**Background**

Facade contractors clean tall glass fronts from gondolas, which are slow, swing in the wind and put people at height. They want a climbing robot that holds itself to the glass and cleans it with a roller brush, watched from the ground. A safety rope comes down to it from the roof.

**Goals**

- Clean a lane at least 1.1 m wide at 7 m/min, in lanes up, down and across.
- Turn to any heading on the spot, without winding up the rope or the supply line.
- Cross glazing bars that stand 35 mm proud of the panes.
- Carry 5 kg of water and slack hose besides its own weight.
- Stay on the glass if air or power fails.
- Let the operator stop it by radio, and a bystander at the machine.
- Let two people lift it. Each place where they take hold must bear 400 N.

**Constraints**

- Mass: 79 kg.
- Size: 1.5 m by 1.5 m for transport, with parts that unbolt quickly taken off. At work, nothing more than 0.6 m off the glass.
- Supply from the ground station, through one line 22 mm across: 48 V DC at 800 W, air at 8 bar, water at 3 bar.
- The safety rope is 11 mm thick and ends in a sewn eye. The rigging limits the pull of a catch to 3.6 kN, and the robot must bear that pull.
- Outdoors: sun, rain and the spray of its own brush.
- Volume: 20 a year. It is a premium machine: safety comes before price, but so small a series can't pay for costly tooling.

## Design

**Holding on**

I start with the grip. At the target mass plus 5 kg the robot weighs 824 N. I expect to end heavier, so I size for 96 kg, or 940 N. All of this has to be held by friction on wet glass.

A single vacuum chamber with a fan would be simple, but a 35 mm bar breaks its seal all at once. Separate cups lose one place at a time. A walker with two sliding frames could use them, but with a 0.3 m stride it needs 23 strides a minute for 7 m/min. That leaves 2.6 s to slide, seal and let go, with the whole mass stopping each time. I prefer feet on an endless chain: some always stand still on the glass while the body passes over them.

A 120 mm cup at -85 kPa pulls 0.01131 m² × 85 kPa = 960 N. I take off an eighth for the lip, which leaves 840 N. Two tracks with four feet on each straight give eight cups. Seven hold while one changes: 5.9 kN, which needs a friction coefficient of 0.16. Away from glazing bars, at worst both tracks change a foot at once and the vacuum has sunk to -75 kPa, where the ejectors start again. Then six cups hold 4.5 kN, which needs 0.21.

**Tracks that can also turn**

Two plain oval tracks would scrub their cups sideways when the robot turns. A separate turntable of cups would need its own drive and lift. So I make each track a D, with its arc centred on the robot. Feet on the straights grip for travel, and feet on the arcs grip for turning. The same two motors do both: run opposite ways they travel, run the same way they turn.

The chain line has an arc radius of 439 mm, corners of 78.5 mm and a straight of 635 mm. That makes 1,905 mm, or 120 links of 15.875 mm. Twelve feet stand 158.75 mm apart, exactly four to a straight. Ten would stand 190.5 mm apart, so a straight would often hold only three.

The sprocket has 31 teeth. A 3,000 rpm motor on a 190:1 worm gear turns it at 15.8 rpm, which is 7.8 m/min. The motor's 200 W are 0.64 N m; times 190, at an assumed efficiency of one half, that is 60 N m, or 764 N in each chain. Climbing asks 470 N a track, before brush drag and rolling friction. The shaft runs in a 6004 bearing on each side of the sprocket, so each carries about 0.4 kN. A brake holds the motor.

Panes are never quite in one plane, so each track hangs in a gimbal that tilts 1° each way against rubber buffers. Dowels in the gimbal's lugs keep its heading.

**The foot**

A foot must lift its cup, carry shear and go round corners. Its holder runs on the track's rims and ledges with ten rollers, and the chain only pulls it, through a pin that floats in slots. A miniature rail guides the cup. If three feet share a track's 764 N, each takes 255 N, which is 28 N m at the carriage, 110 mm off the glass. The carriage bears 58 N m.

An air cylinder of 25 mm bore lifts the cup by 50 mm. The free lip hangs 8 mm low, so 42 mm stay clear. A lowered leg lands on two noses of its bracket, so the cup's pull doesn't go through the piston rod.

There are 480 feet a year, enough for extruded profiles in 6061 for holder and bracket, sawn, then milled and drilled in jigs. Roller plates are laser cut. Track plates are routed.

**The rope**

A rope tied to the body would wrap round it in a turn. Tied to a swivel at the centre, it would lie across the lid and the brush. So a cranked arm turns on a central hub, passes over the brush and comes down ahead of it. The rope pin sits 155 mm off the glass, close to the level of the chains.

A 3.6 kN catch acts 248 mm below the boom's axis: 893 N m. A 45 × 2 mm square tube has a section modulus of 4,720 mm³, so it sees 189 MPa in bending and 10 MPa in tension. S355 bears that. Welded 6061 of the same size would not, as it softens beside the weld. A plate in each mitre keeps the walls from folding, and every cross hole lies at mid-height of a side wall, where bending hardly loads it.

The hub turns on two tapered roller bearings with load centres 41 mm apart. The catch puts about 19 kN on one, against a static rating of 71 kN. The 7075 spindle sees 612 N m at its lower bearing, which is 128 MPa. 7075-T6 yields above 400 MPa, which leaves a factor of three for the notch at the shoulder.

**Frame, covers and brush**

An 8 mm aluminium plate with two bars on edge ties gimbals, spindle and brush together. The covers are 2.5 mm ASA, which stands the sun, vacuum formed on cheap tools with sloping sides. They carry only the stop button, two line clips and a rubber splash lip: posts take the handles' load straight to the plate. Since they only shed water, the electric units beneath are sealed themselves.

The brush is 1,220 mm long. Its 200 W motor lies inside the carrier tube and drives it by a toothed belt; 4.2 N m at 350 rpm is 154 W. A cylinder swings the unit. Even with all of its 9.4 kg at the brush's axis it asks 92 N × 0.155 m = 14 N m, and the cylinder still gives 22 N m at the top of the swing. Two regulators offset the weight according to heading.

**Lines that go round without end**

Air, water and power pass a rotary union on the hub. Each track has a rotary feed of its own for air, 24 V and the bus. A two-part drag arm, 127 and 256 mm long, lets the first foot turn it once a lap, and a ring line goes on from foot to foot. Hose and cable cross the arm's joints in free loops, only 2 to 4 mm longer than the greatest distance between their ties. Those lengths must be cut in a gauge.

Ejectors and lift valves latch. If the air fails, check valves keep each cup's vacuum and lock each leg. The stop button on the skirt and the one on the radio drop the same two relays. These cut the motors' torque and the valves' supply, but not the vacuum.

**Building and servicing**

Each track is built complete and hung from the plate. Spindle, controls, skirt, lid and brush unit follow, then hub, rotary union and centre panel. The arm comes last, on two bolts. The air filter's drain and the bleed cock can be reached with all covers on.

**Check against the brief**

- Lane: met for width, 1,220 mm against 1,100. In lanes across, the weight pushes the feet sideways. A taut rope is meant to take most of it; what the feet bear without it has to be worked out.
- Speed: the motors give 7.8 m/min. The gear's efficiency, and the pull with brush drag and rolling friction, are still to be measured. At that speed each track changes a foot every 1.2 s, and whether the cups seal and let go in time is to be tested.
- Turning on the spot: met. With the brush fully raised, the belt case passes the rope's eye by about 13 mm. A boom 10 mm shorter would leave only 3 mm, too little beside a safety rope.
- Bars of 35 mm: met for clearance with the tracks parallel to the glass, 42 mm under the lifted cups, with the brush raised. A track leaning 1° about its gripping row would lose the spare 7 mm at its outermost cup. That lean has to be measured, and the stroke lengthened if it is so large. Only the rubber lip under the skirt's front hangs lower, and it has to bend over the bar. A bar across the lane can cost one cup in each row, or two if it is wider than the 39 mm between cups, and a bar along a row costs all four. No sensor sees a bar in advance: a cup that lands on one finds no vacuum and has to be lifted again. Lanes must be laid to suit, and this is to be tested. If a bar takes one cup in each row while both tracks change a foot, four cups hold 2.96 kN, which needs a friction coefficient of 0.32. So the controller has an interlock, which reads the cups' vacuum switches and lets no foot go, under way or in the change to turning, unless enough others hold; otherwise it stops both tracks. How many are enough has to come from the friction test, and that may rule out some bars.
- Weight plus 5 kg: friction on wet, soapy glass is to be tested.
- Air or power failure: valves and brakes hold by design; how long the vacuum lasts is to be tested.
- Stopping: met, by radio and on the skirt.
- Lifting by two: missed with the brush unit on. The 400 N at a handle are to be tested. At 91 kg each person takes about 445 N, so the bought handles must be tested at that load. It is also too much to ask of two people, so before release the brush unit must get a quick fastening, not yet in the model that follows, that can be worked with the robot on the glass, where the pin of its lift cylinder is now out of reach. The unit must come off before each lift: 81 kg remain, or 398 N each, so near to 400 N that the machine has to be weighed. Refitting it on the glass costs some time.
- Mass: missed. Frame 19.6, tracks 25.0, feet 29.4, brush unit 9.4 and arm 7.2 kg come to about 91 kg against 79. Two dozen complete feet are the price of a continuous grip. I see no cheap way to save 12 kg, so the buyer has to be asked: may it weigh 91 kg at work?
- Size: met, 1,320 × 1,268 mm without the arm, 1,314 mm long with the brush raised, and 537 mm off the glass.
- Power: met if the converter keeps to 2 A. Three drivers at 4.5 A and the converter at 2 A make 744 W. One driver at its 10 A peak would already bring the total to 21 A, or 1 kW, and all three would bring it to 32 A. So each driver is set to draw no more than 4.8 A from the supply: with the converter that is 16.4 A, or 787 W. At low speed a motor can still get more current than that, as it then needs little voltage. The converter's 2 A are an estimate: at its full 100 W, with a tenth lost, the total would be 802 W. So its draw must be checked, and the drivers' limit lowered if need be.
- Air at 8 bar, water at 3 bar and the 22 mm line: met as connections. Each 10 m of height costs 1 bar of water pressure, so 3 bar at the ground are used up at about 30 m, even before losses in the line. The working height has to be worked out, and the buyer asked for more pressure if it is too low.
- Rope catch: met by the sums for arm, bearings and spindle, with about 200 MPa in the arm, as long as the rigging keeps to 3.6 kN. The bolted joints and the frame plate are to be proof-loaded. The sewn eye of the 11 mm rope lies round a grooved 44 mm thimble.
- Weather: covers, seals and coatings are chosen for it; to be tested.
- Cost: not costed; parts and tools have to be priced before release. At 20 a year only the covers and two extrusions need shaped tooling.

One tight place remains: the feet's valves pass the brush's lift cylinder by an estimated 1.7 mm with a gimbal at its stop. That has to be measured on the first machine.

design.py (build123d, millimetres) builds the pieces and their assembly, and ends with product, the parts list, where each made piece names the folder of its shop programs. Its other words: bodies: what moves as one, the first standing still; joins: how the copies of a body hold; joints: a tree, each at 0 in the pose drawn; loops: pins that close a linkage; couples: gears, screws, belts and cables; cables: drawn only; order: each copy with the way it comes from, and how far; show: about six seconds of the product at work; stands: false if it is held, hung or bolted down; mounted: what a wall, door or bench holds; yearly: how many are made in a year; spec: the ratings, loads, sizes and flows of such a product; drives: what moves each axis; tools: tool points with their payload; balances: it walks, flies, swims or balances. Part 1 of 5:

FILE: design.py
"""Facade cleaning robot: two half-round tracks of suction feet, a roller brush, and a swivelling tether arm.

Sizes are in the robot's own frame: X along the brush, Y forward, Z out of the glass. WALL hangs it on its pane."""

import cmath
import itertools
import math
from typing import NamedTuple

from build123d import *


UP, DOWN = (0, 0, 1), (0, 0, -1)
RIGHT, LEFT = (1, 0, 0), (-1, 0, 0)
AHEAD, BACK = (0, 1, 0), (0, -1, 0)
BASE = (Align.CENTER, Align.CENTER, Align.MIN)
TOP = (Align.CENTER, Align.CENTER, Align.MAX)
BOTH = (1, -1)
SLIP, LEAD_IN = 0.04, 0.5  # off the diameter of a shaft that slides in; chamfer of a seat
BEARING_FIT = 0.01  # interference of a ball bearing's seat

# Covers
COVER_WALL = 2.5
SKIRT_HEM_Z, SKIRT_TOP_Z, SKIRT_EDGE = 70, 229, 10
SKIRT_HEM = dict(half=575, radius=680, front=520, rear=555, corner=150)
SKIRT_TOP = dict(half=517, radius=622, front=484, rear=497, corner=110)
LID_FLANGE = [(262, 448), (372, 385), (477, 181)]  # one quarter, from the front edge to the side
LID_FOOT = [(252, 424), (349, 370), (453, 176)]
LID_TOP_Z, LID_SLOPE, LID_EDGE = 276, 35, 8
PANEL_FLANGE = [(219, 220), (299, 70)]
PANEL_FOOT = [(205, 194), (275, 63)]
PANEL_OPENING = [(198, 186), (266, 60)]
PANEL_TOP_Z, PANEL_SLOPE = 312, 38
GASKET, GASKET_GAP, GASKET_W = 1.5, 1, 6  # foam, and the gap that it is squeezed to; under the panel a soft strip, which two screws close with 50 N
DOME_FOOT_R, DOME_TOP_R, DOME_RISE = 155, 80, 7
PANEL_SCREW_Y, PANEL_BORE, PANEL_SLEEVE_D, PANEL_SLEEVE_RIM = 208, 164, 10, 1  # the wide bore lets the panel lift off over the hub
SHIELD_D, SHIELD_T, SHIELD_Z, SHIELD_BORE, SHIELD_SEAL = 184, 2, 311.5, 54, (166, 178, 3.5)  # it stays beneath the bore
ELBOW_SPOTS = [(-42, 48), (42, -48)]
COCK_AT = (-48, -42)  # the bleed cock stands on the shield, where a hand reaches it with all covers on
STOP_Z, STOP_ANGLE, STOP_HOLE_D, STOP_TRAVEL = 92, 152, 16.2, 4  # the stop button, in the skirt's left side, under the front handle and near the brush
LIP_T, LIP_LAP, LIP_Z, LIP_END_Y = 1.5, 18, 8, 440  # a rubber lip under the skirt's front keeps the brush's spray from feet and chains
LINE_CLIPS, LINE_CLIP_RISE = [((-60, 156), 90), ((172, 70), 72)], 5.2  # place, heading; they hold the brush's two lines down where the arm sweeps
HANDLE_AT, HANDLE_TURN, HANDLE_SPAN, HANDLE_RISE = (343, 228), 18, 132, 44

# Support plate
SUPPORT_T = 8
SUPPORT_TOP = SKIRT_TOP_Z - COVER_WALL
SUPPORT_Z = SUPPORT_TOP - SUPPORT_T
POST_D, POST_BORE, POST_LENGTH = 18, 6.75, LID_TOP_Z - COVER_WALL - SUPPORT_TOP
SUPPORT_WINDOWS = [  # each in all four quarters
    [(85, 45), (160, 45), (160, 90), (298, 90), (298, 172), (340, 182), (304, 288), (268, 412), (245, 424), (85, 424), (85, 230), (48, 204), (48, 154), (85, 128)],
    [(385, 176), (452, 170), (352, 366), (298, 398), (340, 298)],
]
SUPPORT_SLOTS = [((412, 0), (80, 296)), ((0, 92), (110, 70)), ((0, 168), (40, 48)), ((0, 275), (116, 86)), ((0, 387), (116, 68))]  # centre, size; each on both sides
GIMBAL_WINDOW = (120, 76)
RIM_SCREWS = [(100, 437), (318, 402), (465, 110)]
RIB_SIZE, RIB_Y, RIB_XS = (720, 12, 25), 82, (70, 180, 240, 300, 345)  # two ribs bridge from gimbal to gimbal

# Track. The chain runs a straight, a sprocket, an arc about the robot's centre and a second sprocket.
ARC_R, CORNER_R, STRAIGHT = 439, 78.5, 635
FEET, LINKS, TEETH = 12, 120, 31  # hollow pin chain 10BHP
CHAIN_ROLLER, CHAIN_INSIDE, CHAIN_WIDTH, CHAIN_PLATE, CHAIN_BORE = 10.16, 9.65, 19.6, 14, 4.04
ARC_ANGLE = math.asin(STRAIGHT / 2 / (ARC_R - CORNER_R))
SPROCKET_X, SPROCKET_Y = (ARC_R - CORNER_R) * math.cos(ARC_ANGLE), STRAIGHT / 2
ARC, CORNER = 2 * ARC_ANGLE * ARC_R, (math.pi - ARC_ANGLE) * CORNER_R
LOOP = STRAIGHT + ARC + 2 * CORNER
FOOT_PITCH = LOOP / FEET
CHAIN_Z, TRACK_GAP = 132, 50
WEB_T, RIM_H, RIM_OUT, RIM_IN = 5, 9, -22, -28  # the rim lies inside the chain line
LEDGE_OUT, LEDGE_R, RIM_BLEND = -10, 81, 20  # the web goes on outside the rim, as a ledge for the face rollers
LOWER_WEB_Z, UPPER_WEB_Z = CHAIN_Z - TRACK_GAP / 2, CHAIN_Z + TRACK_GAP / 2
TRACK_WINDOW = [(184, 68), (338, 68), (334, 108), (292, 122), (286, 178), (258, 216), (184, 196)]
CORNER_WINDOW = [(182, 212), (262, 234), (218, 292), (182, 276)]  # in the upper plate, by the idler
LOWER_WINDOW, FEED_WINDOW = [(180, 60), (348, 60), (327, 126), (272, 220), (222, 286), (180, 270)], [(178, -32), (228, -32), (228, 32), (178, 32)]  # in the lower plate
IDLER_WINDOWS, IDLER_WINDOW_D, IDLER_WINDOW_PCD = 4, 26, 68
TRACK_SLOT_W, TRACK_SLOT_X, TRACK_SLOT_R, TRACK_SLOT_END = 28, 141, 391, 292
SPACER_D, GUIDE_SPACER_D, SPACER_X, SPACER_Y, SPACER_R, SPACER_STEP = 12, 16, 166, 175, 364, 19
BEAM_X, BEAM_Y, BEAM_LENGTH, BEAM_T, BEAM_BOLTS, BEAM_HOLES, BEAM_HOLE_D = 230, 46, 228, 12, (-64, -9, 89), (-90, -36.5, 19, 61), 34  # two beams carry the straight to the gimbal
GUIDE_T, GUIDE_ANGLE, GUIDE_IN_R, GUIDE_SPIGOT, GUIDE_PLAY, GUIDE_FLOAT = 8, 53, 351, 10, 0.2, 3
SPROCKET_T, SPROCKET_TIP_R, SPROCKET_HUB_D, SPROCKET_SEAT_R, SPROCKET_FLANK = 9, 83, 52, 5.4, 28
SPROCKET_HUB, SPROCKET_BORE, SPROCKET_FIT = (-4, 14.5), 30, 0.03  # the hub's ends, from the lower face of the teeth; it is pressed on
SPROCKET_DISH, SPROCKET_DISH_DEPTH, SPROCKET_HOLES, SPROCKET_HOLE_D = (54, 136), 5, 6, 34
SPROCKET_Z = CHAIN_Z - SPROCKET_T / 2
SHAFT_D, SHAFT_STEP_D, SHAFT_COLLAR_D, SHAFT_RELIEF = 20, 26, 34, 0.03  # above its upper bearing the shaft is a sliding fit
SPROCKET_KEY, GEARBOX_KEY = (8, 7, 20, 4), (6, 6, 40, 3.5)  # DIN 6885 A: width, height, length, depth in the shaft; the sprocket's fit alone carries 100 N m, and its key would see 110 MPa at 60 N m
IDLER_BEARING, IDLER_RIB, IDLER_THROAT, IDLER_COLLAR_D, IDLER_FLATS = (20, 32, 7), 2, 29, 23.5, 19  # two 6804-2RS
ECCENTRIC, ECCENTRIC_TURN = 3, 75  # turned about its bolt, the idler's shaft takes up 10 mm of chain; it is drawn as a new chain has it
TRACK_BEARING = (20, 42, 12)  # 6004-2RS
HOUSING_D, HOUSING_H, HOUSING_SPIGOT, HOUSING_SPIGOT_H, HOUSING_THROAT, HOUSING_PCD = 68, 14, 36, 4, 30, 56
SHAFT_Z = LOWER_WEB_Z + HOUSING_H - TRACK_BEARING[2]
MOTOR_POSTS, MOTOR_POST_D, MOTOR_POST_H, MOTOR_PLATE_T, MOTOR_PLATE_R = [(166, 255), (166, 213), (262, 245)], 14, 30, 6, 46
MOTOR_PLATE_Z = UPPER_WEB_Z + WEB_T + MOTOR_POST_H
GEARBOX_Z, GEARBOX_H, GEARBOX_PCD, WORM_OFFSET = MOTOR_PLATE_Z + MOTOR_PLATE_T, 64, 70, 40
DRIVE_SHAFT_LENGTH, GEARBOX_KEY_Z = GEARBOX_Z + GEARBOX_H - SHAFT_Z, GEARBOX_Z + GEARBOX_H / 2 - SHAFT_Z
FLAG_X = -34  # on the first foot of a track: a magnet above, the drag link's pin below
INDEX_AT, INDEX_Z, INDEX_LENGTH = (SPROCKET_X - CORNER_R - FLAG_X, SPACER_Y), UPPER_WEB_Z + WEB_T - 0.5, 40  # it sees the magnet once a lap
CRANK, LINK, DRAG_T, CRANK_Z, LINK_Z, DRUM_D = 127, 256, 5, 64, 75.5, 15  # the drag arm under the track, by which the first foot turns the rotary feed
CRANK_W, LINK_W, DRAG_EYE_D, DRAG_LINE_Z = 14, 11, 20, (CRANK_Z + DRAG_T + LINK_Z) / 2
# Cable and hose cross both joints of the drag arm at their axes, between ties that stand equally far from the axis. No pose parts two ties
# further than the loop between them is long: over a lap the cable's part by 186 and 135 mm at most, and the hose's by 188 and 132 mm.
ELBOW_TIE, PIN_TIE, TIE_W, TIE_GROOVE = 95, 65, 4.8, (5, 1)  # each tie lies in a groove: it stays in its place, and clears the feet
DRAG_LINES = [(4, 2.5, 188, 138), (6, -3, 190, 136)]  # cable, hose: diameter, lane, free length at the elbow and at the link's pin
LEAD_AT, LEAD_TURN, LEAD_SIZE, LEAD_ARM_T = (-24, 72, 66), 58, (10, 16, 9), 4  # where the first foot grips them

# Gimbal
GIMBAL_X, GIMBAL_RING, GIMBAL_WALL, GIMBAL_H, GIMBAL_TILT = 270, (80, 120), 27, 20, 1
PIVOT_D, PIVOT_SHOULDER, PIVOT_SEAT, PIVOT_THREAD = 10, 30, 13.5, 13  # ISO 7379; its shoulder lies in the ring
GIMBAL_Z = (UPPER_WEB_Z + WEB_T + SUPPORT_Z) / 2
LUG_W, LUG_T, LUG_R, LUG_GAP, LUG_SCREWS, LUG_BORE = 40, 15, 12, 1.1, 24, 12
LUG_RISE = SUPPORT_Z - GIMBAL_Z
DOWEL_D, DOWEL_LENGTH, DOWEL_OUT = 6, 14, WEB_T  # ISO 2338, one a lug: they set each track's heading within 0.05 deg, and take the chain's pull, 2.1 kN at its peak
BUFFERS = [(x, b * y) for x, y in ((GIMBAL_X - 78, BEAM_Y), (318, 150), (GIMBAL_X + 78, BEAM_Y)) for b in BOTH]
BUFFER_H, BUFFER_SQUEEZE, BUFFER_POST_D = 10, 0.5, 16
BUFFER_POST_LENGTH = SUPPORT_Z - UPPER_WEB_Z - WEB_T - BUFFER_H + BUFFER_SQUEEZE

# Foot: x points out of the loop from the chain pin, y along the chain
STROKE, CUP_D, CUP_H, CUP_LIP, CUP_BARB = 50, 120, 22, 8, 24  # a cup stands on its ribs; its free lip reaches further, and so finds glass that lies lower
ROLLER_D, ROLLER_W, ROLLER_COLLAR, ROLLER_STUD, ROLLER_PLAY = 30, 8, 1.5, 8, 0.2
ROLLER_LEAD, FACE_LEAD, EAR_X, EAR_W = 16, 45, -10.5, 12  # face rollers 90 apart take the climbing moment: 165 N each, 280 N at the rated pull
ROLLERS = [*((RIM_OUT + ROLLER_PLAY + ROLLER_D / 2, k * ROLLER_LEAD) for k in BOTH), (RIM_IN - ROLLER_PLAY - ROLLER_D / 2, 0)]  # two outside the rim, one inside
PLATE_T, PLATE_SCREW_X, PLATE_SCREW_Y = 10, 15.5, 15
FOOT_W, HOLDER_X, HOLDER_RELIEF, HOLDER_END, RAIL_X, RAIL_GROOVE = 42, 10, 3, 16, 20, 1.5
HOLDER_H = TRACK_GAP + 2 * (WEB_T + ROLLER_PLAY) + ROLLER_D - PLATE_T
HOLDER_Z = CHAIN_Z - HOLDER_H / 2
PLATE_TOP = HOLDER_Z + HOLDER_H + PLATE_T
HOLDER_WAIST, HOLDER_WAIST_R = 28, 6
FORK_X, FORK_T, FORK_GAP, PIN_D, PIN_FLOAT = -8, 4, 21, 4, (-2.5, 5.5)  # the pin floats in slots, so that the rim guides the foot wherever the idler stands
FORK_H = FORK_GAP + 2 * FORK_T
RAIL_W, RAIL_Z, RAIL_LENGTH, RAIL_SCREW_Z = 15, 80, 110, (20, 60)  # MGN15
CARRIAGE_Z, CARRIAGE_W, CARRIAGE_LENGTH, CARRIAGE_HOLES = 110, 32, 58.8, (25, 25)  # MGN15H bears 58 N m; climbing asks 14, the rated pull on three feet 28, the leg's stop up to 25
BRACKET_X, BRACKET_H, BRACKET_SOLE, BRACKET_T, BRACKET_W = RAIL_X + 16, 105, 55, 6, FOOT_W
# A lowered leg ends on two noses of its bracket, which land on the lower roller plate half way between cup and cylinder. So the cup's whole 960 N
# goes neither through the piston rod nor round the carriage, and asks 3 kN of each plate screw at most.
NOSE_X, NOSE_H, NOSE_GAP, HORN_X = 22.5, (6, 14), CARRIAGE_W + 0.5, 30
ROD_SHOULDER, ROD_FLOAT, ROD_LASH, ROD_RECESS_D, ROD_WASHER = 6, 0.75, 0.3, 15, (6.4, 18, 1.6)  # the rod floats in the upper plate, so that only the rail guides the leg
CYLINDER_W, CYLINDER_H, CYLINDER_SCREWS = 38, 91, [(15.5, 18), (-15.5, 44)]
CYLINDER_SPARE = 2  # of its stroke is left when the leg stands on its stop
CYLINDER_X, CYLINDER_Z = BRACKET_X + BRACKET_T + CYLINDER_W / 2, CUP_H + BRACKET_T
CYLINDER_PORTS = (8, 83)
VALVE_X, VALVE_SIZE, VALVE_SCREWS = 54, (32, 64, 22), [(-6, 15), (-6, -15)]
NODE_X, NODE_BOARD, NODE_PEGS, NODE_SCREWS, NODE_FLOOR, NODE_H = 4, (26, 56), [(7, 0), (-7, 0)], [(-8, 34), (-8, -34)], 2.5, 12
BOARD_T, BOARD_CORNER, NODE_LEAD, NODE_SOCKET = 1.6, 2, (0, 13), (4, 8)  # the socket: across, height

# Swivel and arm
HUB_D, HUB_Z, HUB_H, HUB_LIP, HUB_CAP_T, HUB_PCD = 90, 318, 58, 7, 14, 79  # the spindle's nut stands above the hub, under the cap
HUB_BEARING, HUB_SPACER, HUB_SEAL = (40, 68, 19), 11, (48, 62, 6)  # two 32008 X back to back, load centres 41 apart: the rope's catch puts 19 kN on one, whose static rating is 71 kN
HUB_CUP_W, HUB_CAGE_ROOM, INNER_SPACER_D = 14.5, 65, 46  # the cup of a 32008 X to ISO 355, and the shoulders that leave its cage free
SPINDLE_FLANGE_D, SPINDLE_FLANGE_T, SPINDLE_D, SPINDLE_PCD, SPINDLE_PILOT, SPINDLE_PILOT_H, SPINDLE_BORE, SPINDLE_NUT = 90, 10, 48, 70, 36, 6, 28, 11
SPINDLE_SHOULDER = HUB_Z + HUB_LIP - SUPPORT_TOP
SPINDLE_H = SPINDLE_SHOULDER + 2 * HUB_BEARING[2] + HUB_SPACER + SPINDLE_NUT + 3
SPINDLE_WINDOW, SPINDLE_NOTCH = (12, 34, 47), (4.2, 5)  # width, length and middle of each line's window; the notch for the union's drive pin
STEM_LINES = [(8, 14, 6.3, 30), (6, 10.5, 8, 150), (9, 9, 8.5, 270)]  # air, water, power in the spindle: diameter, its fitting's, radius, angle
UNION_D, UNION_Z, UNION_H, UNION_FLANGE = 56, HUB_Z + HUB_H + HUB_CAP_T, 86, 4
UNION_PORTS = [(90, 68), (195, 42), (345, 42)]  # angle, height: air, water, power
# The arm is galvanised S355 tube with a plate in each mitre and no hole in its tension wall. A catch of 3.6 kN bends it with 890 N m: 200 MPa; it gives way at 7.5 kN.
ARM_W, ARM_WALLS, ARM_START = 45, (3, 2, 2, 2, 2), (46, 355)
MITRE_T, MITRE_VENT_D = 3, 12  # the zinc runs through the vent
ARM_PATH = [(134, 0), (68, 45), (700, 0), (139, -45), (115, -90)]  # length, slope; the raised brush's belt case passes the rope's eye by 13
TONGUE_W, TONGUE_END, TONGUE_BOLTS = ARM_W - 2 * ARM_WALLS[0] - 0.4, 112, (66, 96)
TONGUE_CHAMFER = 3  # it clears the round inside corners of square tube to EN 10219
BLOCK_SIZE, BLOCK_Y, BLOCK_SCREWS, BLOCK_PLATE = (80, 50, 80), 330, (29, 13), (70, 40, 3)
FILTER_D, FILTER_LENGTH = 30, 56  # the air filter is on the arm, which stays upright
BLOCK_PORTS = [(0, 58), (-22, 25), (22, 25)]  # across, height: air, water, power
CLIP_YS, CLIP_RISE, SUPPLY_D, COUPLING_LENGTH, FITTING_LENGTH = (790, 895), 28, 22, 48, 18
CLIP_SQUEEZE, CLIP_SLIT, CLIP_EAR, CLIP_STUD = 0.6, 3, 6, 10  # both clips clamp the supply line, so that no pull reaches its couplings
BAND_YS, BAND_W = (595, 660, 725), 14  # bright bands round the supply line
WING_T, WING_BEND, WING_REACH, WING_RISE, WING_Z, WING_DEPTH = 2.5, 2.5, 105, 65, 122, 95
WING_CHEEK, WING_TOP_Z, WING_BOLT_ZS, ROPE_Z = 52, 262, (208, 246), 155
THIMBLE_D, THIMBLE_GROOVE = 44, 6

# Brush unit: its plates are drawn across the carrier tube, x forward and y out of the glass
TUBE_Y, TUBE_Z, TUBE_D, TUBE_WALL = 544, 215, 60, 1.5
BRUSH_AT, BRUSH_D, BRUSH_LENGTH, BRUSH_CORE_D, BRUSH_NECK_D = (76, -135), 160, 1220, 76, 36
BRUSH_PRESS, BRUSH_LIFT = -6, 31  # the bristles touch the glass at 0
HOOD_LENGTH, HOOD_T, HOOD_BEND = 1260, 1.2, 1.2
HOOD_LINE = [(47, -31), (61, -21), (129, -41), (169, -122), (167, -138)]
HOOD_END_INNER, HOOD_SCREWS = [(108, -116), (74, -110), (48, -66)], [(66, -62), (86, -97)]
END_X, END_T, END_R, BELLY_AT = HOOD_LENGTH / 2, 10, 44, (-4, -110)
PLUG_LENGTH, PLUG_COLLAR, PLUG_SPIGOT, PLUG_SPIGOT_H, PLUG_BORE, PLUG_PCD, PLUG_SCREW, MOTOR_PCD = 16, 2, 32, 10, 26, 46, 9, 44
MOTOR_BEARING, MOTOR_THROAT = (12, 24, 6), 21  # 6901-2RS; it carries the motor's shaft next to the pulley
TUBE_LENGTH = 2 * (END_X - PLUG_COLLAR)
BRUSH_BEARING, BRUSH_FLOAT = (20, 32, 7), 1.5  # 6804-2RS, stainless; the left one slides so far each way in its plate
RETAINER_D, RETAINER_T, RETAINER_PCD = 52, 2.5, 43  # it holds the right one
STUB_LENGTH, STUB_COLLAR_D, STUB_COLLAR_T, STUB_BOLT_X, PULLEY_BORE, PULLEY_SEAT = 70, 23.5, 3, 618, 12, 28
STUB_HOLLOW, PULLEY_KEY = (12, 38), (4, 4, 22, 2.5)  # DIN 6885 A; 49 MPa in the hub at the peak of 8 N m
PULLEY_X, PULLEY_D, PULLEY_TEETH, PULLEY_HUB, PULLEY_W = END_X + END_T + 4, 37.1, 24, 8, 19  # HTD 5M
TENSIONER_AT, TENSIONER_D, TENSIONER_H, TENSIONER_ECCENTRIC = (51.8, -60.4), 30, 22, (-2, 3.5)  # on the back of the belt's slack run
CASE_H, CASE_WALL, CASE_EDGE = 36, 3, 6
SLEEVE_D, SLEEVE_WALL, SLEEVE_LENGTH, SLEEVE_SEAT, COLLAR_W = 84, 3, 255.6, 79, 20
LEVER_R, LEVER_ANGLE, LEVER_T, LEVER_W = 62, -106, 10, 14
EYE_X, EYE_T, EYE_R, EYE_BORE = 130, 20, 46, 65
MOUNT_SIZE, MOUNT_Y, MOUNT_BOLT_Z, MOUNT_CROSS, MOUNT_SPAN = (40, 44, 61), 451, 260, 24, 20
MOUNT_X = EYE_X + EYE_T + MOUNT_SIZE[0] / 2
TIE_D = 16
PIPE_AT, PIPE_D, PIPE_WALL = (8, -58), 10, 1.5
JETS, JET_ANGLE, NOZZLE_LENGTH = 18, -3, 6  # fans of 110 deg meet the bristles after 29 mm, where each is 83 wide; they stand 68 apart
JET_PITCH = BRUSH_LENGTH / JETS
PIPE_TAB_REACH, PIPE_TAB_T = 16, 5  # a tab, screwed to the left end plate, sets their aim
LINE_X = 200  # where water and power reach the carrier
RAM_PIVOT, RAM_FOOT_Y, RAM_LENGTH, RAM_PIN, CLEVIS_PIN = (336, 193), 10, 116, 8, 10

# Controls
BOX_X, BOX_SIZE, BOX_WALL, BOX_LID_T, BOX_BOSS_H = -128, (120, 150, 58), 3, 3, 6
BOX_FEET, BOX_EAR, BOX_STOP_D, BOX_GLAND_Z = [(67, 0), (-67, 0)], 14, 7, 38
BOX_GLANDS = [(x, -1) for x in (-36, -12, 12, 36)] + [(x, 1) for x in (-40, -20, 0, 20, 40)]  # across, which wall
MAIN_BOARD, MAIN_BOARD_HOLES, TERMINAL_Y = (92, 130), (82, 80), 52
UNIT_SIZE, UNIT_SCREW_X = (124, 56, 28), 74
DRIVER_YS, CONVERTER_Y, RADIO_Y = (-250, 250, 309), -309, -368  # right track, left track, brush
CONTACTOR_Y, WATER_VALVE_Y, SMALL_SCREW_X = -165, 165, 32
AIR_UNIT_X, AIR_UNIT_SCREW_X, TANK_X, TANK_SCREW_X = 81, 25, 160, 38

WALL = Pos(0, 0, SKIRT_HEM["rear"]) * Rot(90, 0, 0)


# Holes and outlines

PITCH = {3: 0.5, 4: 0.7, 5: 0.8, 6: 1, 8: 1.25, 10: 1.5, 12: 1.75}
CLEARANCE = {3: 3.4, 4: 4.5, 5: 5.5, 6: 6.6, 8: 9, 10: 11, 12: 13}


class Bore(NamedTuple):
    """A hole from a face: drilled, reamed, bored or tapped. A blind thread is drilled three pitches deeper."""

    at: tuple
    along: tuple
    d: float
    depth: float
    kind: str = "drill"
    pitch: float = 0
    sink: float = 0
    blind: bool = False

    @property
    def mouth(self):
        return facing(self.at, -Vector(self.along))


def facing(at, way):
    return Plane(origin=at, z_dir=way).location


def clear(spots, m, depth, along=DOWN, sunk=False):
    return [Bore(at, along, CLEARANCE[m], depth, sink=2.24 * m if sunk else 0) for at in spots]


def tapped(spots, m, depth, along=DOWN, blind=False, pitch=None):
    return [Bore(at, along, m, depth, "tap", pitch or PITCH[m], blind=blind) for at in spots]


def drilled(spots, d, depth, along=DOWN, kind="drill"):
    return [Bore(at, along, d, depth, kind) for at in spots]


def seated(spots, d, depth, along=DOWN, kind="bore"):
    return [Bore(at, along, d, depth, kind, sink=d + 2 * LEAD_IN) for at in spots]


def drill(*tables):
    """Cuts these holes in the part that is being built."""
    for _, alike in itertools.groupby(itertools.chain(*tables), key=lambda h: h[2:]):
        alike = list(alike)
        hole = alike[0]
        with Locations([h.mouth for h in alike]):
            Cylinder(hole.d / 2, hole.depth, align=TOP, mode=Mode.SUBTRACT)
            if hole.blind:
                Cylinder((hole.d - hole.pitch) / 2, hole.depth + 3 * hole.pitch, align=TOP, mode=Mode.SUBTRACT)
            if hole.sink:
                Cone(hole.d / 2, hole.sink / 2, (hole.sink - hole.d) / 2, align=TOP, mode=Mode.SUBTRACT)


def polar(r, angle, about=(0, 0)):
    return about[0] + r * math.cos(math.radians(angle)), about[1] + r * math.sin(math.radians(angle))


def circle_of(count, pcd, start=0, about=(0, 0)):
    return [polar(pcd / 2, start + k * 360 / count, about) for k in range(count)]


def level(spots, z):
    return [(x, y, z) for x, y in spots]


def quartered(spots):
    return [(a * x, b * y) for a in BOTH for b in BOTH for x, y in spots]


def turned_twice(spots):
    """The same spots on the right track and on the left, which is the right one turned half round."""
    return [(a * x, a * y) for a in BOTH for x, y in spots]


def all_round(quarter):
    half = [(x, -y) for x, y in quarter] + quarter[::-1]
    return half + [(-x, -y) for x, y in half]


def rounded(corners, radius):
    with BuildSketch() as outline:
        area = sum(p[0] * q[1] - p[1] * q[0] for p, q in zip(corners, corners[1:] + corners[:1]))
        Polygon(*(corners if area > 0 else corners[::-1]), align=None)
        if radius:
            fillet(outline.vertices(), radius)
    return outline.sketch


def belted(circles):
    """The outline that a belt takes round these (centre, radius), counter-clockwise; a negative radius is a roller on its back."""
    angles = []
    for (p, r), (q, s) in zip(circles, circles[1:] + circles[:1]):
        angles.append(math.degrees(math.atan2(q[1] - p[1], q[0] - p[0]) - math.acos((r - s) / math.dist(p, q))))
    with BuildSketch() as outline:
        with BuildLine():
            for k, (p, r) in enumerate(circles):
                q, s = circles[(k + 1) % len(circles)]
                start, end = (angles[k - 1], angles[k]) if r > 0 else (angles[k] + 180, angles[k - 1] + 180)
                CenterArc(p, abs(r), start, (end - start) % 360)
                Line(polar(r, angles[k], p), polar(s, angles[k], q))
        make_face()
    return outline.sketch


def half_section(profile):
    """A closed (radius, z) profile, ready to revolve about Z."""
    return Plane.XZ * rounded(profile, 0)


def bent_strip(line, thickness, radius):
    """The section of a folded sheet whose left face follows this line; radius is the inside one."""
    points = [Vector(p) for p in line]
    ways = [(q - p).normalized() for p, q in zip(points, points[1:])]
    rights = [Vector(w.Y, -w.X) for w in ways]
    mitres = [rights[0], *((a + b) / (1 + a.dot(b)) for a, b in zip(rights, rights[1:])), rights[-1]]
    others = [p + m * thickness for p, m in zip(points, mitres)]
    with BuildSketch() as strip:
        add(rounded([(p.X, p.Y) for p in points + others[::-1]], 0))
        for k in range(1, len(points) - 1):
            inner, outer = (points[k], others[k]) if ways[k - 1].cross(ways[k]).Z > 0 else (others[k], points[k])
            fillet(strip.vertices().sort_by_distance(inner)[0], radius)
            fillet(strip.vertices().sort_by_distance(outer)[0], radius + thickness)
    return strip.sketch


def on_chain(s, out=0):
    """The place at s along the right track's chain, from the arc's middle; x points out of the loop. Also the centre and radius it turns on."""
    s = (s + LOOP / 2) % LOOP - LOOP / 2
    side, run = math.copysign(1, s), abs(s)
    if run > ARC / 2 + CORNER:
        return Pos(SPROCKET_X - CORNER_R - out, side * (LOOP / 2 - run)) * Rot(0, 0, 180), None, None
    if run <= ARC / 2:
        centre, radius, angle = (0, 0), ARC_R, run / ARC_R
    else:
        centre, radius, angle = (SPROCKET_X, side * SPROCKET_Y), CORNER_R, ARC_ANGLE + (run - ARC / 2) / CORNER_R
    angle = side * math.degrees(angle)
    return Pos(*polar(radius + out, angle, centre)) * Rot(0, 0, angle), centre, radius


def dee(out):
    """The chain's line, moved outward by out."""
    spot = lambda s: on_chain(s, out)[0].position
    with BuildSketch() as outline:
        with BuildLine():
            ThreePointArc(spot(-ARC / 2), spot(0), spot(ARC / 2))
            for side in BOTH:
                ThreePointArc(spot(side * ARC / 2), spot(side * (ARC + CORNER) / 2), spot(side * (ARC / 2 + CORNER)))
            Line(spot(ARC / 2 + CORNER), spot(-ARC / 2 - CORNER))
        make_face()
    return outline.sketch


# Covers: vacuum formed. Each form is the solid that lies "inset" under the outer face.

HANDLE_FEET = [polar(k * HANDLE_SPAN / 2, 90 + HANDLE_TURN, HANDLE_AT) for k in BOTH]
PANEL_SCREWS = [(0, k * PANEL_SCREW_Y) for k in BOTH]
MOUNT_BOLTS = [(MOUNT_X + k * MOUNT_SPAN / 2, MOUNT_Y) for k in BOTH]
MOUNT_SPOTS = [(a * x, y) for a in BOTH for x, y in MOUNT_BOLTS]
LEVER_TIP = polar(LEVER_R, LEVER_ANGLE, (TUBE_Y, TUBE_Z))
SKIRT_H = SKIRT_TOP_Z - SKIRT_HEM_Z
SKIRT_HOLES = clear(level(quartered(RIM_SCREWS), SKIRT_H), 5, COVER_WALL)
SKIRT_RAM_HOLE = drilled([(0, 506, 162 - SKIRT_HEM_Z)], 40, 20, BACK)
SKIRT_LEAN = math.atan2(SKIRT_HEM["half"] - SKIRT_TOP["half"], SKIRT_H)
STOP_AT = (*polar(SKIRT_HEM["radius"] - STOP_Z * math.tan(SKIRT_LEAN), STOP_ANGLE, (SKIRT_HEM["radius"] - SKIRT_HEM["half"], 0)), STOP_Z)
STOP_HOLE = drilled([STOP_AT], STOP_HOLE_D, COVER_WALL + 1, (*polar(-math.cos(SKIRT_LEAN), STOP_ANGLE), -math.sin(SKIRT_LEAN)))


def skirt_outline(z, inset, lift=0):
    size = {k: hem + (SKIRT_TOP[k] - hem) * z / SKIRT_H - inset for k, hem in SKIRT_HEM.items()}
    with BuildSketch(Plane.XY.offset(z + lift)) as outline:
        with Locations((0, (size["front"] - size["rear"]) / 2)):
            Rectangle(3 * size["half"], size["front"] + size["rear"])
        with BuildSketch(mode=Mode.INTERSECT):
            with BuildLine():
                tip = math.sqrt(size["radius"] ** 2 - (size["radius"] - size["half"]) ** 2)
                for side in BOTH:
                    ThreePointArc((0, -tip), (side * size["half"], 0), (0, tip))
            make_face()
        fillet(outline.vertices(), size["corner"])
    return outline.sketch


def skirt_form(inset, below=0):
    lean, edge = SKIRT_LEAN, SKIRT_EDGE - inset
    across, shoulder = inset / math.cos(lean), SKIRT_H - SKIRT_EDGE + edge * math.sin(lean)
    turns = [lean + (math.pi / 2 - lean) * k / 4 for k in range(5)]
    with BuildPart() as form:
        loft([skirt_outline(-below, across), skirt_outline(shoulder, across)], ruled=True)
        loft([skirt_outline(shoulder, across + edge * (math.cos(lean) - math.cos(t)), edge * (math.sin(t) - math.sin(lean))) for t in turns])
    return form.part


def skirt_opening():
    with BuildSketch() as opening:
        add(rounded(all_round(LID_FOOT), 12))
        with Locations([(a * MOUNT_X, MOUNT_Y + MOUNT_SIZE[1] / 2 + 0.5) for a in BOTH]):  # the brush mounts stand on the support plate, through these notches
            RectangleRounded(MOUNT_SIZE[0] + 2, 2 * MOUNT_SIZE[1], 5, align=(Align.CENTER, Align.MAX))
    return opening.sketch


def make_skirt():
    with BuildPart() as skirt:
        add(skirt_form(0))
        add(skirt_form(COVER_WALL, below=5), mode=Mode.SUBTRACT)
        extrude(skirt_opening(), amount=SKIRT_H, mode=Mode.SUBTRACT)
        drill(SKIRT_HOLES, SKIRT_RAM_HOLE, STOP_HOLE)
    return skirt.part


def make_splash_lip():
    across = COVER_WALL / math.cos(SKIRT_LEAN)
    with BuildPart() as lip:
        for inset, past, mode in ((across, 0, Mode.ADD), (across + LIP_T, 1, Mode.SUBTRACT)):
            loft([skirt_outline(LIP_Z - SKIRT_HEM_Z - past, inset), skirt_outline(LIP_LAP + past, inset)], ruled=True, mode=mode)
        split(bisect_by=Plane.XZ.offset(-LIP_END_Y), keep=Keep.BOTTOM)
    return lip.part


def bevel_form(foot, height, slope, inset):
    """A bevelled boss on a wide sheet; z = 0 is the underside of the finished flange."""
    with BuildPart() as form:
        with BuildSketch(Plane.XY.offset(COVER_WALL - inset)):
            add(rounded(all_round(foot), 0))
            if inset:
                offset(amount=-inset * math.tan(math.radians(45 - slope / 2)), kind=Kind.INTERSECTION)
        extrude(amount=height - COVER_WALL, taper=slope)
        fillet([e for e in form.edges() if abs(e.tangent_at().Z) > 0.1], 2 * LID_EDGE - inset)
        fillet(form.edges().group_by(Axis.Z)[-1], LID_EDGE - inset)
        with Locations((0, 0, COVER_WALL - inset)):
            Box(2 * foot[-1][0] + 100, 2 * foot[0][1] + 100, 20 - inset, align=TOP)
        root = [e for e in form.edges().filter_by_position(Axis.Z, COVER_WALL - inset - 0.01, COVER_WALL - inset + 0.01) if abs(e.center().X) < foot[-1][0] + 10 and abs(e.center().Y) < foot[0][1] + 10]
        fillet(root, COVER_WALL + inset)
    return form.part


LID_H = LID_TOP_Z - SKIRT_TOP_Z
LID_RIM_HOLES = clear(level(quartered(RIM_SCREWS), COVER_WALL), 5, COVER_WALL)
LID_TOP_HOLES = clear(level(quartered(HANDLE_FEET), LID_H), 8, COVER_WALL) + drilled(level(PANEL_SCREWS, LID_H), PANEL_SLEEVE_D + 0.5, COVER_WALL)


def lid_form(inset):
    return bevel_form(LID_FOOT, LID_H, LID_SLOPE, inset)


def lid_outline():
    with BuildSketch() as outline:
        add(rounded(all_round(LID_FLANGE), 0))
        with Locations([(a * MOUNT_X, MOUNT_Y) for a in BOTH]):  # notches for the brush mounts
            Rectangle(MOUNT_SIZE[0] + 2, MOUNT_SIZE[1] + 1, mode=Mode.SUBTRACT)
        fillet(outline.vertices(), 4)
    return outline.sketch


def make_lid():
    with BuildPart() as lid:
        add(lid_form(0))
        extrude(lid_outline(), amount=LID_H, mode=Mode.INTERSECT)
        add(lid_form(COVER_WALL), mode=Mode.SUBTRACT)
        extrude(rounded(all_round(PANEL_OPENING), 12), amount=LID_H, mode=Mode.SUBTRACT)
        drill(LID_RIM_HOLES, LID_TOP_HOLES)
    return lid.part


PANEL_Z = LID_TOP_Z + GASKET_GAP
PANEL_H = PANEL_TOP_Z - PANEL_Z
PANEL_HOLES = drilled(level(PANEL_SCREWS, COVER_WALL), PANEL_SLEEVE_D + 0.5, COVER_WALL)


def panel_form(inset):
    with BuildPart() as form:
        add(bevel_form(PANEL_FOOT, PANEL_H, PANEL_SLOPE, inset))
        with Locations((0, 0, PANEL_H - inset)):
            Cone(DOME_FOOT_R, DOME_TOP_R, DOME_RISE, align=BASE)
    return form.part


def make_centre_panel():
    with BuildPart() as panel:
        add(panel_form(0))
        extrude(rounded(all_round(PANEL_FLANGE), 5), amount=PANEL_H + DOME_RISE, mode=Mode.INTERSECT)
        add(panel_form(COVER_WALL), mode=Mode.SUBTRACT)
        Cylinder(PANEL_BORE / 2, PANEL_H + DOME_RISE, align=BASE, mode=Mode.SUBTRACT)
        drill(PANEL_HOLES)
    return panel.part


def make_panel_gasket():
    with BuildPart() as gasket:
        with BuildSketch():
            add(rounded(all_round(PANEL_FLANGE), 5))
            add(offset(rounded(all_round(PANEL_FLANGE), 0), -GASKET_W, kind=Kind.INTERSECTION, mode=Mode.PRIVATE), mode=Mode.SUBTRACT)
            with Locations(PANEL_SCREWS):
                Circle(PANEL_SLEEVE_D)
        extrude(amount=GASKET)
        drill(drilled(level(PANEL_SCREWS, GASKET), PANEL_SLEEVE_D + 0.5, GASKET))
    return gasket.part


SHIELD_SCREWS = circle_of(3, SPINDLE_PCD, 90)
SHIELD_HOLES = clear(level(SHIELD_SCREWS, SHIELD_T), 5, SHIELD_T) + drilled(level([*ELBOW_SPOTS, COCK_AT], SHIELD_T), 12.5, SHIELD_T)


def make_hub_shield():  # it carries the brush's two connections and the bleed cock
    with BuildPart() as shield:
        with BuildSketch():
            Circle(SHIELD_D / 2)
            Circle(SHIELD_BORE / 2, mode=Mode.SUBTRACT)
        extrude(amount=SHIELD_T)
        drill(SHIELD_HOLES)
    return shield.part


def make_shield_seal():
    with BuildPart() as seal:
        with BuildSketch():
            Circle(SHIELD_SEAL[1] / 2)
            Circle(SHIELD_SEAL[0] / 2, mode=Mode.SUBTRACT)
        extrude(amount=SHIELD_SEAL[2])
    return seal.part


def post_holes(length):
    return tapped([(0, 0, length)], 8, 16) + tapped([(0, 0, 0)], 8, 16, UP)


def bush_profile(d, bore, length, edge=0.5):
    return [(bore / 2, 0), (d / 2 - edge, 0), (d / 2, edge), (d / 2, length - edge), (d / 2 - edge, length), (bore / 2, length)]


POST_PROFILE = bush_profile(POST_D, POST_BORE, POST_LENGTH)
BUFFER_POST_PROFILE = bush_profile(BUFFER_POST_D, POST_BORE, BUFFER_POST_LENGTH)


def make_post():  # carries a handle or the centre panel
    with BuildPart() as post:
        revolve(half_section(POST_PROFILE), Axis.Z)
        drill(post_holes(POST_LENGTH))
    return post.part


def make_buffer_post():
    with BuildPart() as post:
        revolve(half_section(BUFFER_POST_PROFILE), Axis.Z)
        drill(post_holes(BUFFER_POST_LENGTH))
    return post.part


# Frame

def lug_screws(axis):
    """Where the two lugs of one gimbal axis are screwed to their plate."""
    reach = GIMBAL_RING[axis] / 2 + LUG_GAP + LUG_T / 2
    pairs = [(a * reach, b * LUG_SCREWS / 2) for a in BOTH for b in BOTH]
    return [(GIMBAL_X + p[axis], p[1 - axis]) for p in pairs]


def lug_dowels(axis):
    """Each lies between the two screws of its lug."""
    screws = lug_screws(axis)
    return [((p[0] + q[0]) / 2, (p[1] + q[1]) / 2) for p, q in zip(screws[::2], screws[1::2])]


SUPPORT_LUG_HOLES = clear(level(turned_twice(lug_screws(1)), SUPPORT_T), 6, SUPPORT_T)
SUPPORT_DOWEL_HOLES = drilled(level(turned_twice(lug_dowels(1)), SUPPORT_T), DOWEL_D, SUPPORT_T, kind="ream")
SUPPORT_BUFFER_HOLES = clear(level(turned_twice(BUFFERS), SUPPORT_T), 8, SUPPORT_T, sunk=True)
SUPPORT_POST_HOLES = clear(level(quartered(HANDLE_FEET) + PANEL_SCREWS, 0), 8, SUPPORT_T, UP, sunk=True)
SUPPORT_RIB_HOLES = clear(level(quartered([(x, RIB_Y) for x in RIB_XS]), 0), 6, SUPPORT_T, UP)
UNIT_SCREWS = [(a * UNIT_SCREW_X, y) for y in (*DRIVER_YS, CONVERTER_Y, RADIO_Y) for a in BOTH]
SMALL_SCREWS = [(a * SMALL_SCREW_X, y) for y in (CONTACTOR_Y, WATER_VALVE_Y) for a in BOTH]
AIR_SCREWS = [(AIR_UNIT_X + a * AIR_UNIT_SCREW_X, 0) for a in BOTH] + [(TANK_X + a * TANK_SCREW_X, a * 22) for a in BOTH]
BOX_SCREWS = [(BOX_X + x, y) for x, y in BOX_FEET]
RAM_SCREWS = [(0, RAM_PIVOT[0] + b * RAM_FOOT_Y) for b in BOTH]
SUPPORT_THREADS = (
    tapped(level(quartered(RIM_SCREWS) + UNIT_SCREWS + SMALL_SCREWS + AIR_SCREWS + BOX_SCREWS + RAM_SCREWS, SUPPORT_T), 5, SUPPORT_T)
    + tapped(level(MOUNT_SPOTS + circle_of(6, SPINDLE_PCD), SUPPORT_T), 8, SUPPORT_T)
)


def support_outline():
    with BuildSketch() as outline:
        add(rounded(all_round(LID_FLANGE), 0))
        with Locations([(a * MOUNT_X, MOUNT_Y) for a in BOTH]):
            Rectangle(MOUNT_SIZE[0] + 10, MOUNT_SIZE[1])
        fillet(outline.vertices(), 6)
        for window in SUPPORT_WINDOWS:
            for a, b in quartered([(1, 1)]):
                add(rounded([(a * x, b * y) for x, y in window], 10), mode=Mode.SUBTRACT)
        for centre, size in SUPPORT_SLOTS:
            with Locations(turned_twice([centre])):
                RectangleRounded(*size, 10, mode=Mode.SUBTRACT)
        with Locations(turned_twice([(GIMBAL_X, 0)])):
            RectangleRounded(*GIMBAL_WINDOW, 20, mode=Mode.SUBTRACT)
        Circle(SPINDLE_PILOT / 2 + 0.2, mode=Mode.SUBTRACT)
    return outline.sketch


def make_support_plate():
    with BuildPart() as plate:
        extrude(support_outline(), amount=SUPPORT_T)
        drill(SUPPORT_LUG_HOLES, SUPPORT_DOWEL_HOLES, SUPPORT_BUFFER_HOLES, SUPPORT_POST_HOLES, SUPPORT_RIB_HOLES, SUPPORT_THREADS)
    return plate.part


RIB_THREADS = tapped([(a * x, 0, -RIB_SIZE[2] / 2) for a in BOTH for x in RIB_XS], 6, 14, UP, blind=True)


def make_support_rib():
    with BuildPart() as rib:
        Box(*RIB_SIZE)
        drill(RIB_THREADS)
    return rib.part


RING_MOUTHS = [(tuple(Vector(way) * k * GIMBAL_RING[axis] / 2), tuple(Vector(way) * -k)) for axis, way in ((0, RIGHT), (1, AHEAD)) for k in BOTH]
RING_THREADS = [h for at, way in RING_MOUTHS for h in tapped([at], 8, GIMBAL_WALL, way)]
RING_SEATS = [h for at, way in RING_MOUTHS for h in seated([at], PIVOT_D, PIVOT_SEAT, way, "ream")]


def ring_outline():
    with BuildSketch() as outline:
        RectangleRounded(*GIMBAL_RING, 25)
        RectangleRounded(GIMBAL_RING[0] - 2 * GIMBAL_WALL, GIMBAL_RING[1] - 2 * GIMBAL_WALL, 10, mode=Mode.SUBTRACT)
    return outline.sketch


def make_gimbal_ring():
    with BuildPart() as ring:
        extrude(ring_outline(), amount=GIMBAL_H / 2, both=True)
        drill(RING_THREADS, RING_SEATS)
    return ring.part


LUG_PIVOT = seated([(0, 0, 0)], LUG_BORE, LUG_T, UP, "ream")
LUG_THREADS = tapped([(k * LUG_SCREWS / 2, -LUG_RISE, LUG_T / 2) for k in BOTH], 6, 14, AHEAD, blind=True)
LUG_DOWEL_HOLE = drilled([(0, -LUG_RISE, LUG_T / 2)], DOWEL_D, DOWEL_LENGTH - DOWEL_OUT + 3, AHEAD, "ream")


def lug_outline():
    with BuildSketch() as outline:
        Polygon((-LUG_W / 2, -LUG_RISE), (LUG_W / 2, -LUG_RISE), (LUG_W / 2, -10), (LUG_R - 2, LUG_R), (2 - LUG_R, LUG_R), (-LUG_W / 2, -10), align=None)
        fillet(outline.vertices().filter_by_position(Axis.Y, -11, LUG_R), 8)
    return outline.sketch


def make_gimbal_lug():
    with BuildPart() as lug:
        extrude(lug_outline(), amount=LUG_T)
        drill(LUG_PIVOT, LUG_THREADS, LUG_DOWEL_HOLE)
    return lug.part


# Track

SPROCKETS = [(SPROCKET_X, -SPROCKET_Y), (SPROCKET_X, SPROCKET_Y)]  # driven, idle
ARC_SPACERS = [polar(SPACER_R, k * SPACER_STEP) for k in range(-2, 3)]
STRAIGHT_SPACERS = [(SPACER_X, b * SPACER_Y) for b in BOTH]
DRIVE_POSTS = [(x, -y) for x, y in MOTOR_POSTS]
IDLER_BOLT = polar(ECCENTRIC, ECCENTRIC_TURN, SPROCKETS[1])
TRACK_SEATS = [SPROCKETS[0], (GIMBAL_X, 0)]
TRACK_BOLTS = ARC_SPACERS + STRAIGHT_SPACERS + [(BEAM_X + x, b * BEAM_Y) for x in BEAM_BOLTS for b in BOTH]
RIM_CORNER_R = math.hypot(CORNER_R + ROLLERS[0][0], ROLLER_LEAD) - ROLLER_D / 2 - ROLLER_PLAY


def on_web(spots, hand=1):
    """Spots of the track on the outer face of its upper plate (1), or of its lower one (-1), which is turned over."""
    return [(x, hand * y, WEB_T) for x, y in spots]


def seat_holes(seat, hand):
    return clear(on_web(circle_of(3, HOUSING_PCD, 0, seat), hand), 5, WEB_T, sunk=True)


def track_holes(hand):
    own = clear(on_web(lug_screws(0) + DRIVE_POSTS), 6, WEB_T) if hand > 0 else seat_holes(TRACK_SEATS[1], hand)
    return seat_holes(TRACK_SEATS[0], hand) + own + clear(on_web(TRACK_BOLTS, hand), 6, WEB_T) + drilled(on_web([IDLER_BOLT], hand), 8.2, WEB_T)


TRACK_JIG_HOLES = tapped(on_web([INDEX_AT]), 8, WEB_T, pitch=1) + drilled(on_web(lug_dowels(0)), DOWEL_D, WEB_T, kind="ream")


def rim_outline():
    """The rim's outer flank. It is fuller in the corners, so that both outer rollers stay on it there."""
    with BuildSketch() as outline:
        add(dee(RIM_CORNER_R - CORNER_R))
        Circle(ARC_R + RIM_OUT, mode=Mode.INTERSECT)
        with Locations((SPROCKET_X - CORNER_R - RIM_OUT, 0)):
            Rectangle(ARC_R, 2 * ARC_R, align=(Align.MIN, Align.CENTER), mode=Mode.INTERSECT)
        fillet([v for v in outline.vertices() if abs(v.Y) > SPROCKET_Y], RIM_BLEND)
    return outline.sketch


def ledge_outline():
    with BuildSketch() as outline:
        add(dee(LEDGE_OUT))
        with Locations(SPROCKETS):  # the face rollers swing out in the corners
            Circle(LEDGE_R)
        fillet([v for v in outline.vertices() if v.distance_to((SPROCKET_X + LEDGE_R, v.Y, 0)) > 1 and abs(v.Y) > SPACER_Y], RIM_BLEND)
    return outline.sketch

def track_windows(hand):
    with BuildSketch() as windows:
        for b in BOTH:
            add(rounded([(x, b * y) for x, y in (TRACK_WINDOW if hand > 0 else LOWER_WINDOW)], 10))
        add(rounded(CORNER_WINDOW if hand > 0 else FEED_WINDOW, 10))
        for low, high in itertools.pairwise((-TRACK_SLOT_END, -SPACER_Y, -BEAM_Y, BEAM_Y, SPACER_Y, TRACK_SLOT_END)):
            with Locations((TRACK_SLOT_X, (low + high) / 2)):
                SlotOverall(high - low - 24, TRACK_SLOT_W, rotation=90)
        for k in range(-3, 3):
            SlotArc(CenterArc((0, 0), TRACK_SLOT_R, k * SPACER_STEP + 4, SPACER_STEP - 8), TRACK_SLOT_W)
        with Locations(circle_of(IDLER_WINDOWS, IDLER_WINDOW_PCD, 0, (SPROCKET_X, hand * SPROCKET_Y))):
            Circle(IDLER_WINDOW_D / 2)
    return windows.sketch


def track_plate(hand, jig_holes=()):
    """The side rollers run on both flanks of its rim, the face rollers on the ledge outside."""
    with BuildPart() as plate:
        extrude(ledge_outline(), amount=WEB_T)
        extrude(rim_outline(), amount=WEB_T + RIM_H)
        extrude(Plane.XY.offset(WEB_T) * dee(RIM_IN), amount=RIM_H, mode=Mode.SUBTRACT)
        extrude(track_windows(hand), amount=WEB_T, mode=Mode.SUBTRACT)
        drill(drilled(on_web(TRACK_SEATS, hand), HOUSING_SPIGOT, WEB_T), track_holes(hand), jig_holes)
    return plate.part


def make_track_plate():
    return track_plate(1, TRACK_JIG_HOLES)


def make_lower_track_plate():
    return track_plate(-1)


BEAM_BOLT_HOLES = clear([(x, TRACK_GAP, BEAM_T / 2) for x in BEAM_BOLTS], 6, TRACK_GAP, BACK)


def beam_outline():
    with BuildSketch() as outline:
        RectangleRounded(BEAM_LENGTH, TRACK_GAP, 1, align=(Align.CENTER, Align.MIN))
        with Locations([(x, TRACK_GAP / 2) for x in BEAM_HOLES]):
            Circle(BEAM_HOLE_D / 2, mode=Mode.SUBTRACT)
    return outline.sketch


def make_track_beam():
    with BuildPart() as beam:
        extrude(beam_outline(), amount=BEAM_T)
        drill(BEAM_BOLT_HOLES)
    return beam.part


SPACER_PROFILE = bush_profile(SPACER_D, CLEARANCE[6], TRACK_GAP)
GUIDE_SHOULDER = (TRACK_GAP - GUIDE_T - GUIDE_PLAY) / 2  # two spacers meet inside the guide, so that no bolt squeezes it
GUIDE_SPACER_PROFILE = [
    *bush_profile(GUIDE_SPACER_D, CLEARANCE[6], GUIDE_SHOULDER)[:5], (GUIDE_SPIGOT / 2, GUIDE_SHOULDER), *bush_profile(GUIDE_SPIGOT, CLEARANCE[6], TRACK_GAP / 2, 0.3)[3:],
]
MOTOR_POST_PROFILE = bush_profile(MOTOR_POST_D, 6, MOTOR_POST_H)
MOTOR_POST_THREAD = tapped([(0, 0, MOTOR_POST_H)], 6, MOTOR_POST_H)


def make_turned(profile):
    with BuildPart() as piece:
        revolve(half_section(profile), Axis.Z)
    return piece.part


def make_track_spacer():
    return make_turned(SPACER_PROFILE)


def make_guide_spacer():
    return make_turned(GUIDE_SPACER_PROFILE)


def make_motor_post():
    return make_turned(MOTOR_POST_PROFILE)


def guide_outline():
    """The chain's rollers ride on its outer edge between the feet. Its slots let it grow with warmth from its middle."""
    outer = ARC_R - CHAIN_ROLLER / 2 - GUIDE_PLAY
    with BuildSketch() as outline:
        Circle(outer)
        Circle(GUIDE_IN_R, mode=Mode.SUBTRACT)
        Polygon((0, 0), polar(2 * ARC_R, -GUIDE_ANGLE), polar(2 * ARC_R, GUIDE_ANGLE), align=None, mode=Mode.INTERSECT)
        with Locations(SPROCKETS):
            Circle(SPROCKET_TIP_R + 5, mode=Mode.SUBTRACT)
        fillet(outline.vertices(), 3)
        for k in range(-2, 2):
            SlotArc(CenterArc((0, 0), 388, k * SPACER_STEP + 5.5, SPACER_STEP - 11), 46, mode=Mode.SUBTRACT)
        with Locations([Pos(x, y) * Rot(0, 0, math.degrees(math.atan2(y, x - SPACER_R))) for x, y in ARC_SPACERS if y]):
            SlotCenterToCenter(GUIDE_FLOAT, GUIDE_SPIGOT + GUIDE_PLAY, mode=Mode.SUBTRACT)
        with Locations((SPACER_R, 0)):
            Circle((GUIDE_SPIGOT + GUIDE_PLAY) / 2, mode=Mode.SUBTRACT)
    return outline.sketch


def make_chain_guide():
    with BuildPart() as guide:
        extrude(guide_outline(), amount=GUIDE_T)
    return guide.part


def wheel_profile(low, high, bore):
    """A sprocket's hub from low to high, about this bore, and its disc."""
    hub, tip = SPROCKET_HUB_D / 2, SPROCKET_TIP_R
    return [(hub, low), (hub, 0), (tip - 6, 0), (tip, 1), (tip, SPROCKET_T - 1), (tip - 6, SPROCKET_T), (hub, SPROCKET_T), (hub, high), *bore]


IDLER_W, IDLER_SEAT = 2 * IDLER_BEARING[2] + IDLER_RIB, IDLER_BEARING[1] - 2 * BEARING_FIT
IDLER_HUB = ((SPROCKET_T - IDLER_W) / 2, (SPROCKET_T + IDLER_W) / 2)
IDLER_BORE = [(IDLER_SEAT / 2 + LEAD_IN, IDLER_W / 2), (IDLER_SEAT / 2, IDLER_W / 2 - LEAD_IN), (IDLER_SEAT / 2, IDLER_RIB / 2), (IDLER_THROAT / 2, IDLER_RIB / 2)]  # one half, from the middle
IDLER_PROFILE = wheel_profile(*IDLER_HUB, [(r, SPROCKET_T / 2 + k * z) for k in BOTH for r, z in IDLER_BORE[::k]])
SPROCKET_PROFILE = wheel_profile(*SPROCKET_HUB, [(SPROCKET_BORE / 2, SPROCKET_HUB[1]), (SPROCKET_BORE / 2, SPROCKET_HUB[0] + LEAD_IN), (SPROCKET_BORE / 2 + LEAD_IN, SPROCKET_HUB[0])])
SPROCKET_WINDOWS = circle_of(SPROCKET_HOLES, sum(SPROCKET_DISH) / 2, 30)


def keyway_top(d, key):
    return d / 2 - key[3] + key[1] + 0.3


TOOTH_ROOT = polar(SPROCKET_SEAT_R, 90 + SPROCKET_FLANK)
TOOTH_FLANK = [polar(11, SPROCKET_FLANK, TOOTH_ROOT), TOOTH_ROOT]  # about a roller's seat


def sprocket_outline(tip=SPROCKET_TIP_R):
    with BuildSketch(mode=Mode.PRIVATE) as gap:
        Circle(SPROCKET_SEAT_R)
        mouth, root = TOOTH_FLANK
        Polygon((root[0], -root[1]), (mouth[0], -mouth[1]), mouth, root, align=None)
    with BuildSketch() as outline:
        Circle(tip)
        with PolarLocations(CORNER_R, TEETH):
            add(gap.sketch, mode=Mode.SUBTRACT)
    return outline.sketch


def chain_wheel(profile):
    with BuildPart() as wheel:
        revolve(half_section(profile), Axis.Z)
        extrude(sprocket_outline(SPROCKET_TIP_R + 1), amount=SPROCKET_HUB[1], both=True, mode=Mode.INTERSECT)
        with BuildSketch(Plane.XY.offset(SPROCKET_T)):
            Circle(SPROCKET_DISH[1] / 2)
            Circle(SPROCKET_DISH[0] / 2, mode=Mode.SUBTRACT)
        extrude(amount=-SPROCKET_DISH_DEPTH, mode=Mode.SUBTRACT)
        drill(drilled(level(SPROCKET_WINDOWS, SPROCKET_T), SPROCKET_HOLE_D, SPROCKET_T))
    return wheel.part


def make_sprocket():
    with BuildPart() as sprocket:
        add(chain_wheel(SPROCKET_PROFILE))
        Box(keyway_top(SPROCKET_BORE, SPROCKET_KEY), SPROCKET_KEY[0], 2 * SPROCKET_HUB[1], align=(Align.MIN, Align.CENTER, Align.CENTER), mode=Mode.SUBTRACT)
    return sprocket.part


def make_idler_sprocket():
    return chain_wheel(IDLER_PROFILE)


SHAFT_SPAN = (TRACK_BEARING[2], UPPER_WEB_Z - HOUSING_H - SHAFT_Z)  # between the bearings
SHAFT_SEAT = [SPROCKET_Z - SHAFT_Z + z for z in SPROCKET_HUB]
SHAFT_FIT_END = SHAFT_SPAN[1] + TRACK_BEARING[2]
KEYWAYS = [(SPROCKET_BORE, SPROCKET_KEY, CHAIN_Z - SHAFT_Z), (SHAFT_D, GEARBOX_KEY, GEARBOX_KEY_Z)]


def shaft_profile(stock=0):
    fit, free, seat = ((d + over) / 2 + stock for d, over in ((SHAFT_D, BEARING_FIT), (SHAFT_D, -SHAFT_RELIEF), (SPROCKET_BORE, SPROCKET_FIT)))
    step, collar, (low, high), end = SHAFT_STEP_D / 2, SHAFT_COLLAR_D / 2, SHAFT_SPAN, DRIVE_SHAFT_LENGTH
    return [
        (0, 0), (fit - stock - 0.8, 0), (fit, 0.8), (fit, low), (step, low), (step, low + 1), (collar, low + 1), (collar, SHAFT_SEAT[0]), (seat, SHAFT_SEAT[0]), (seat, SHAFT_SEAT[1] - LEAD_IN), (seat - LEAD_IN, SHAFT_SEAT[1]),
        (step, SHAFT_SEAT[1]), (step, high), (fit, high), (fit, SHAFT_FIT_END), (free, SHAFT_FIT_END + 1), (free, end - 1.5), (free - stock - 0.8, end), (0, end),
    ]


def make_drive_shaft():
    with BuildPart() as shaft:
        revolve(half_section(shaft_profile()), Axis.Z)
        for d, (width, height, length, depth), z in KEYWAYS:
            with BuildSketch(Plane.YZ.offset(d / 2 - depth)):
                with Locations((0, z)):
                    SlotOverall(length, width, rotation=90)
            extrude(amount=height, mode=Mode.SUBTRACT)
    return shaft.part


IDLER_COLLAR_H, IDLER_JOURNAL, IDLER_FLATS_H = (TRACK_GAP - IDLER_W) / 2, IDLER_BEARING[0] - SLIP / 2, 12
IDLER_SHAFT_PROFILE = [(0, 0), (IDLER_COLLAR_D / 2, 0), (IDLER_COLLAR_D / 2, IDLER_COLLAR_H), (IDLER_JOURNAL / 2, IDLER_COLLAR_H), (IDLER_JOURNAL / 2, TRACK_GAP - LEAD_IN), (IDLER_JOURNAL / 2 - LEAD_IN, TRACK_GAP), (0, TRACK_GAP)]
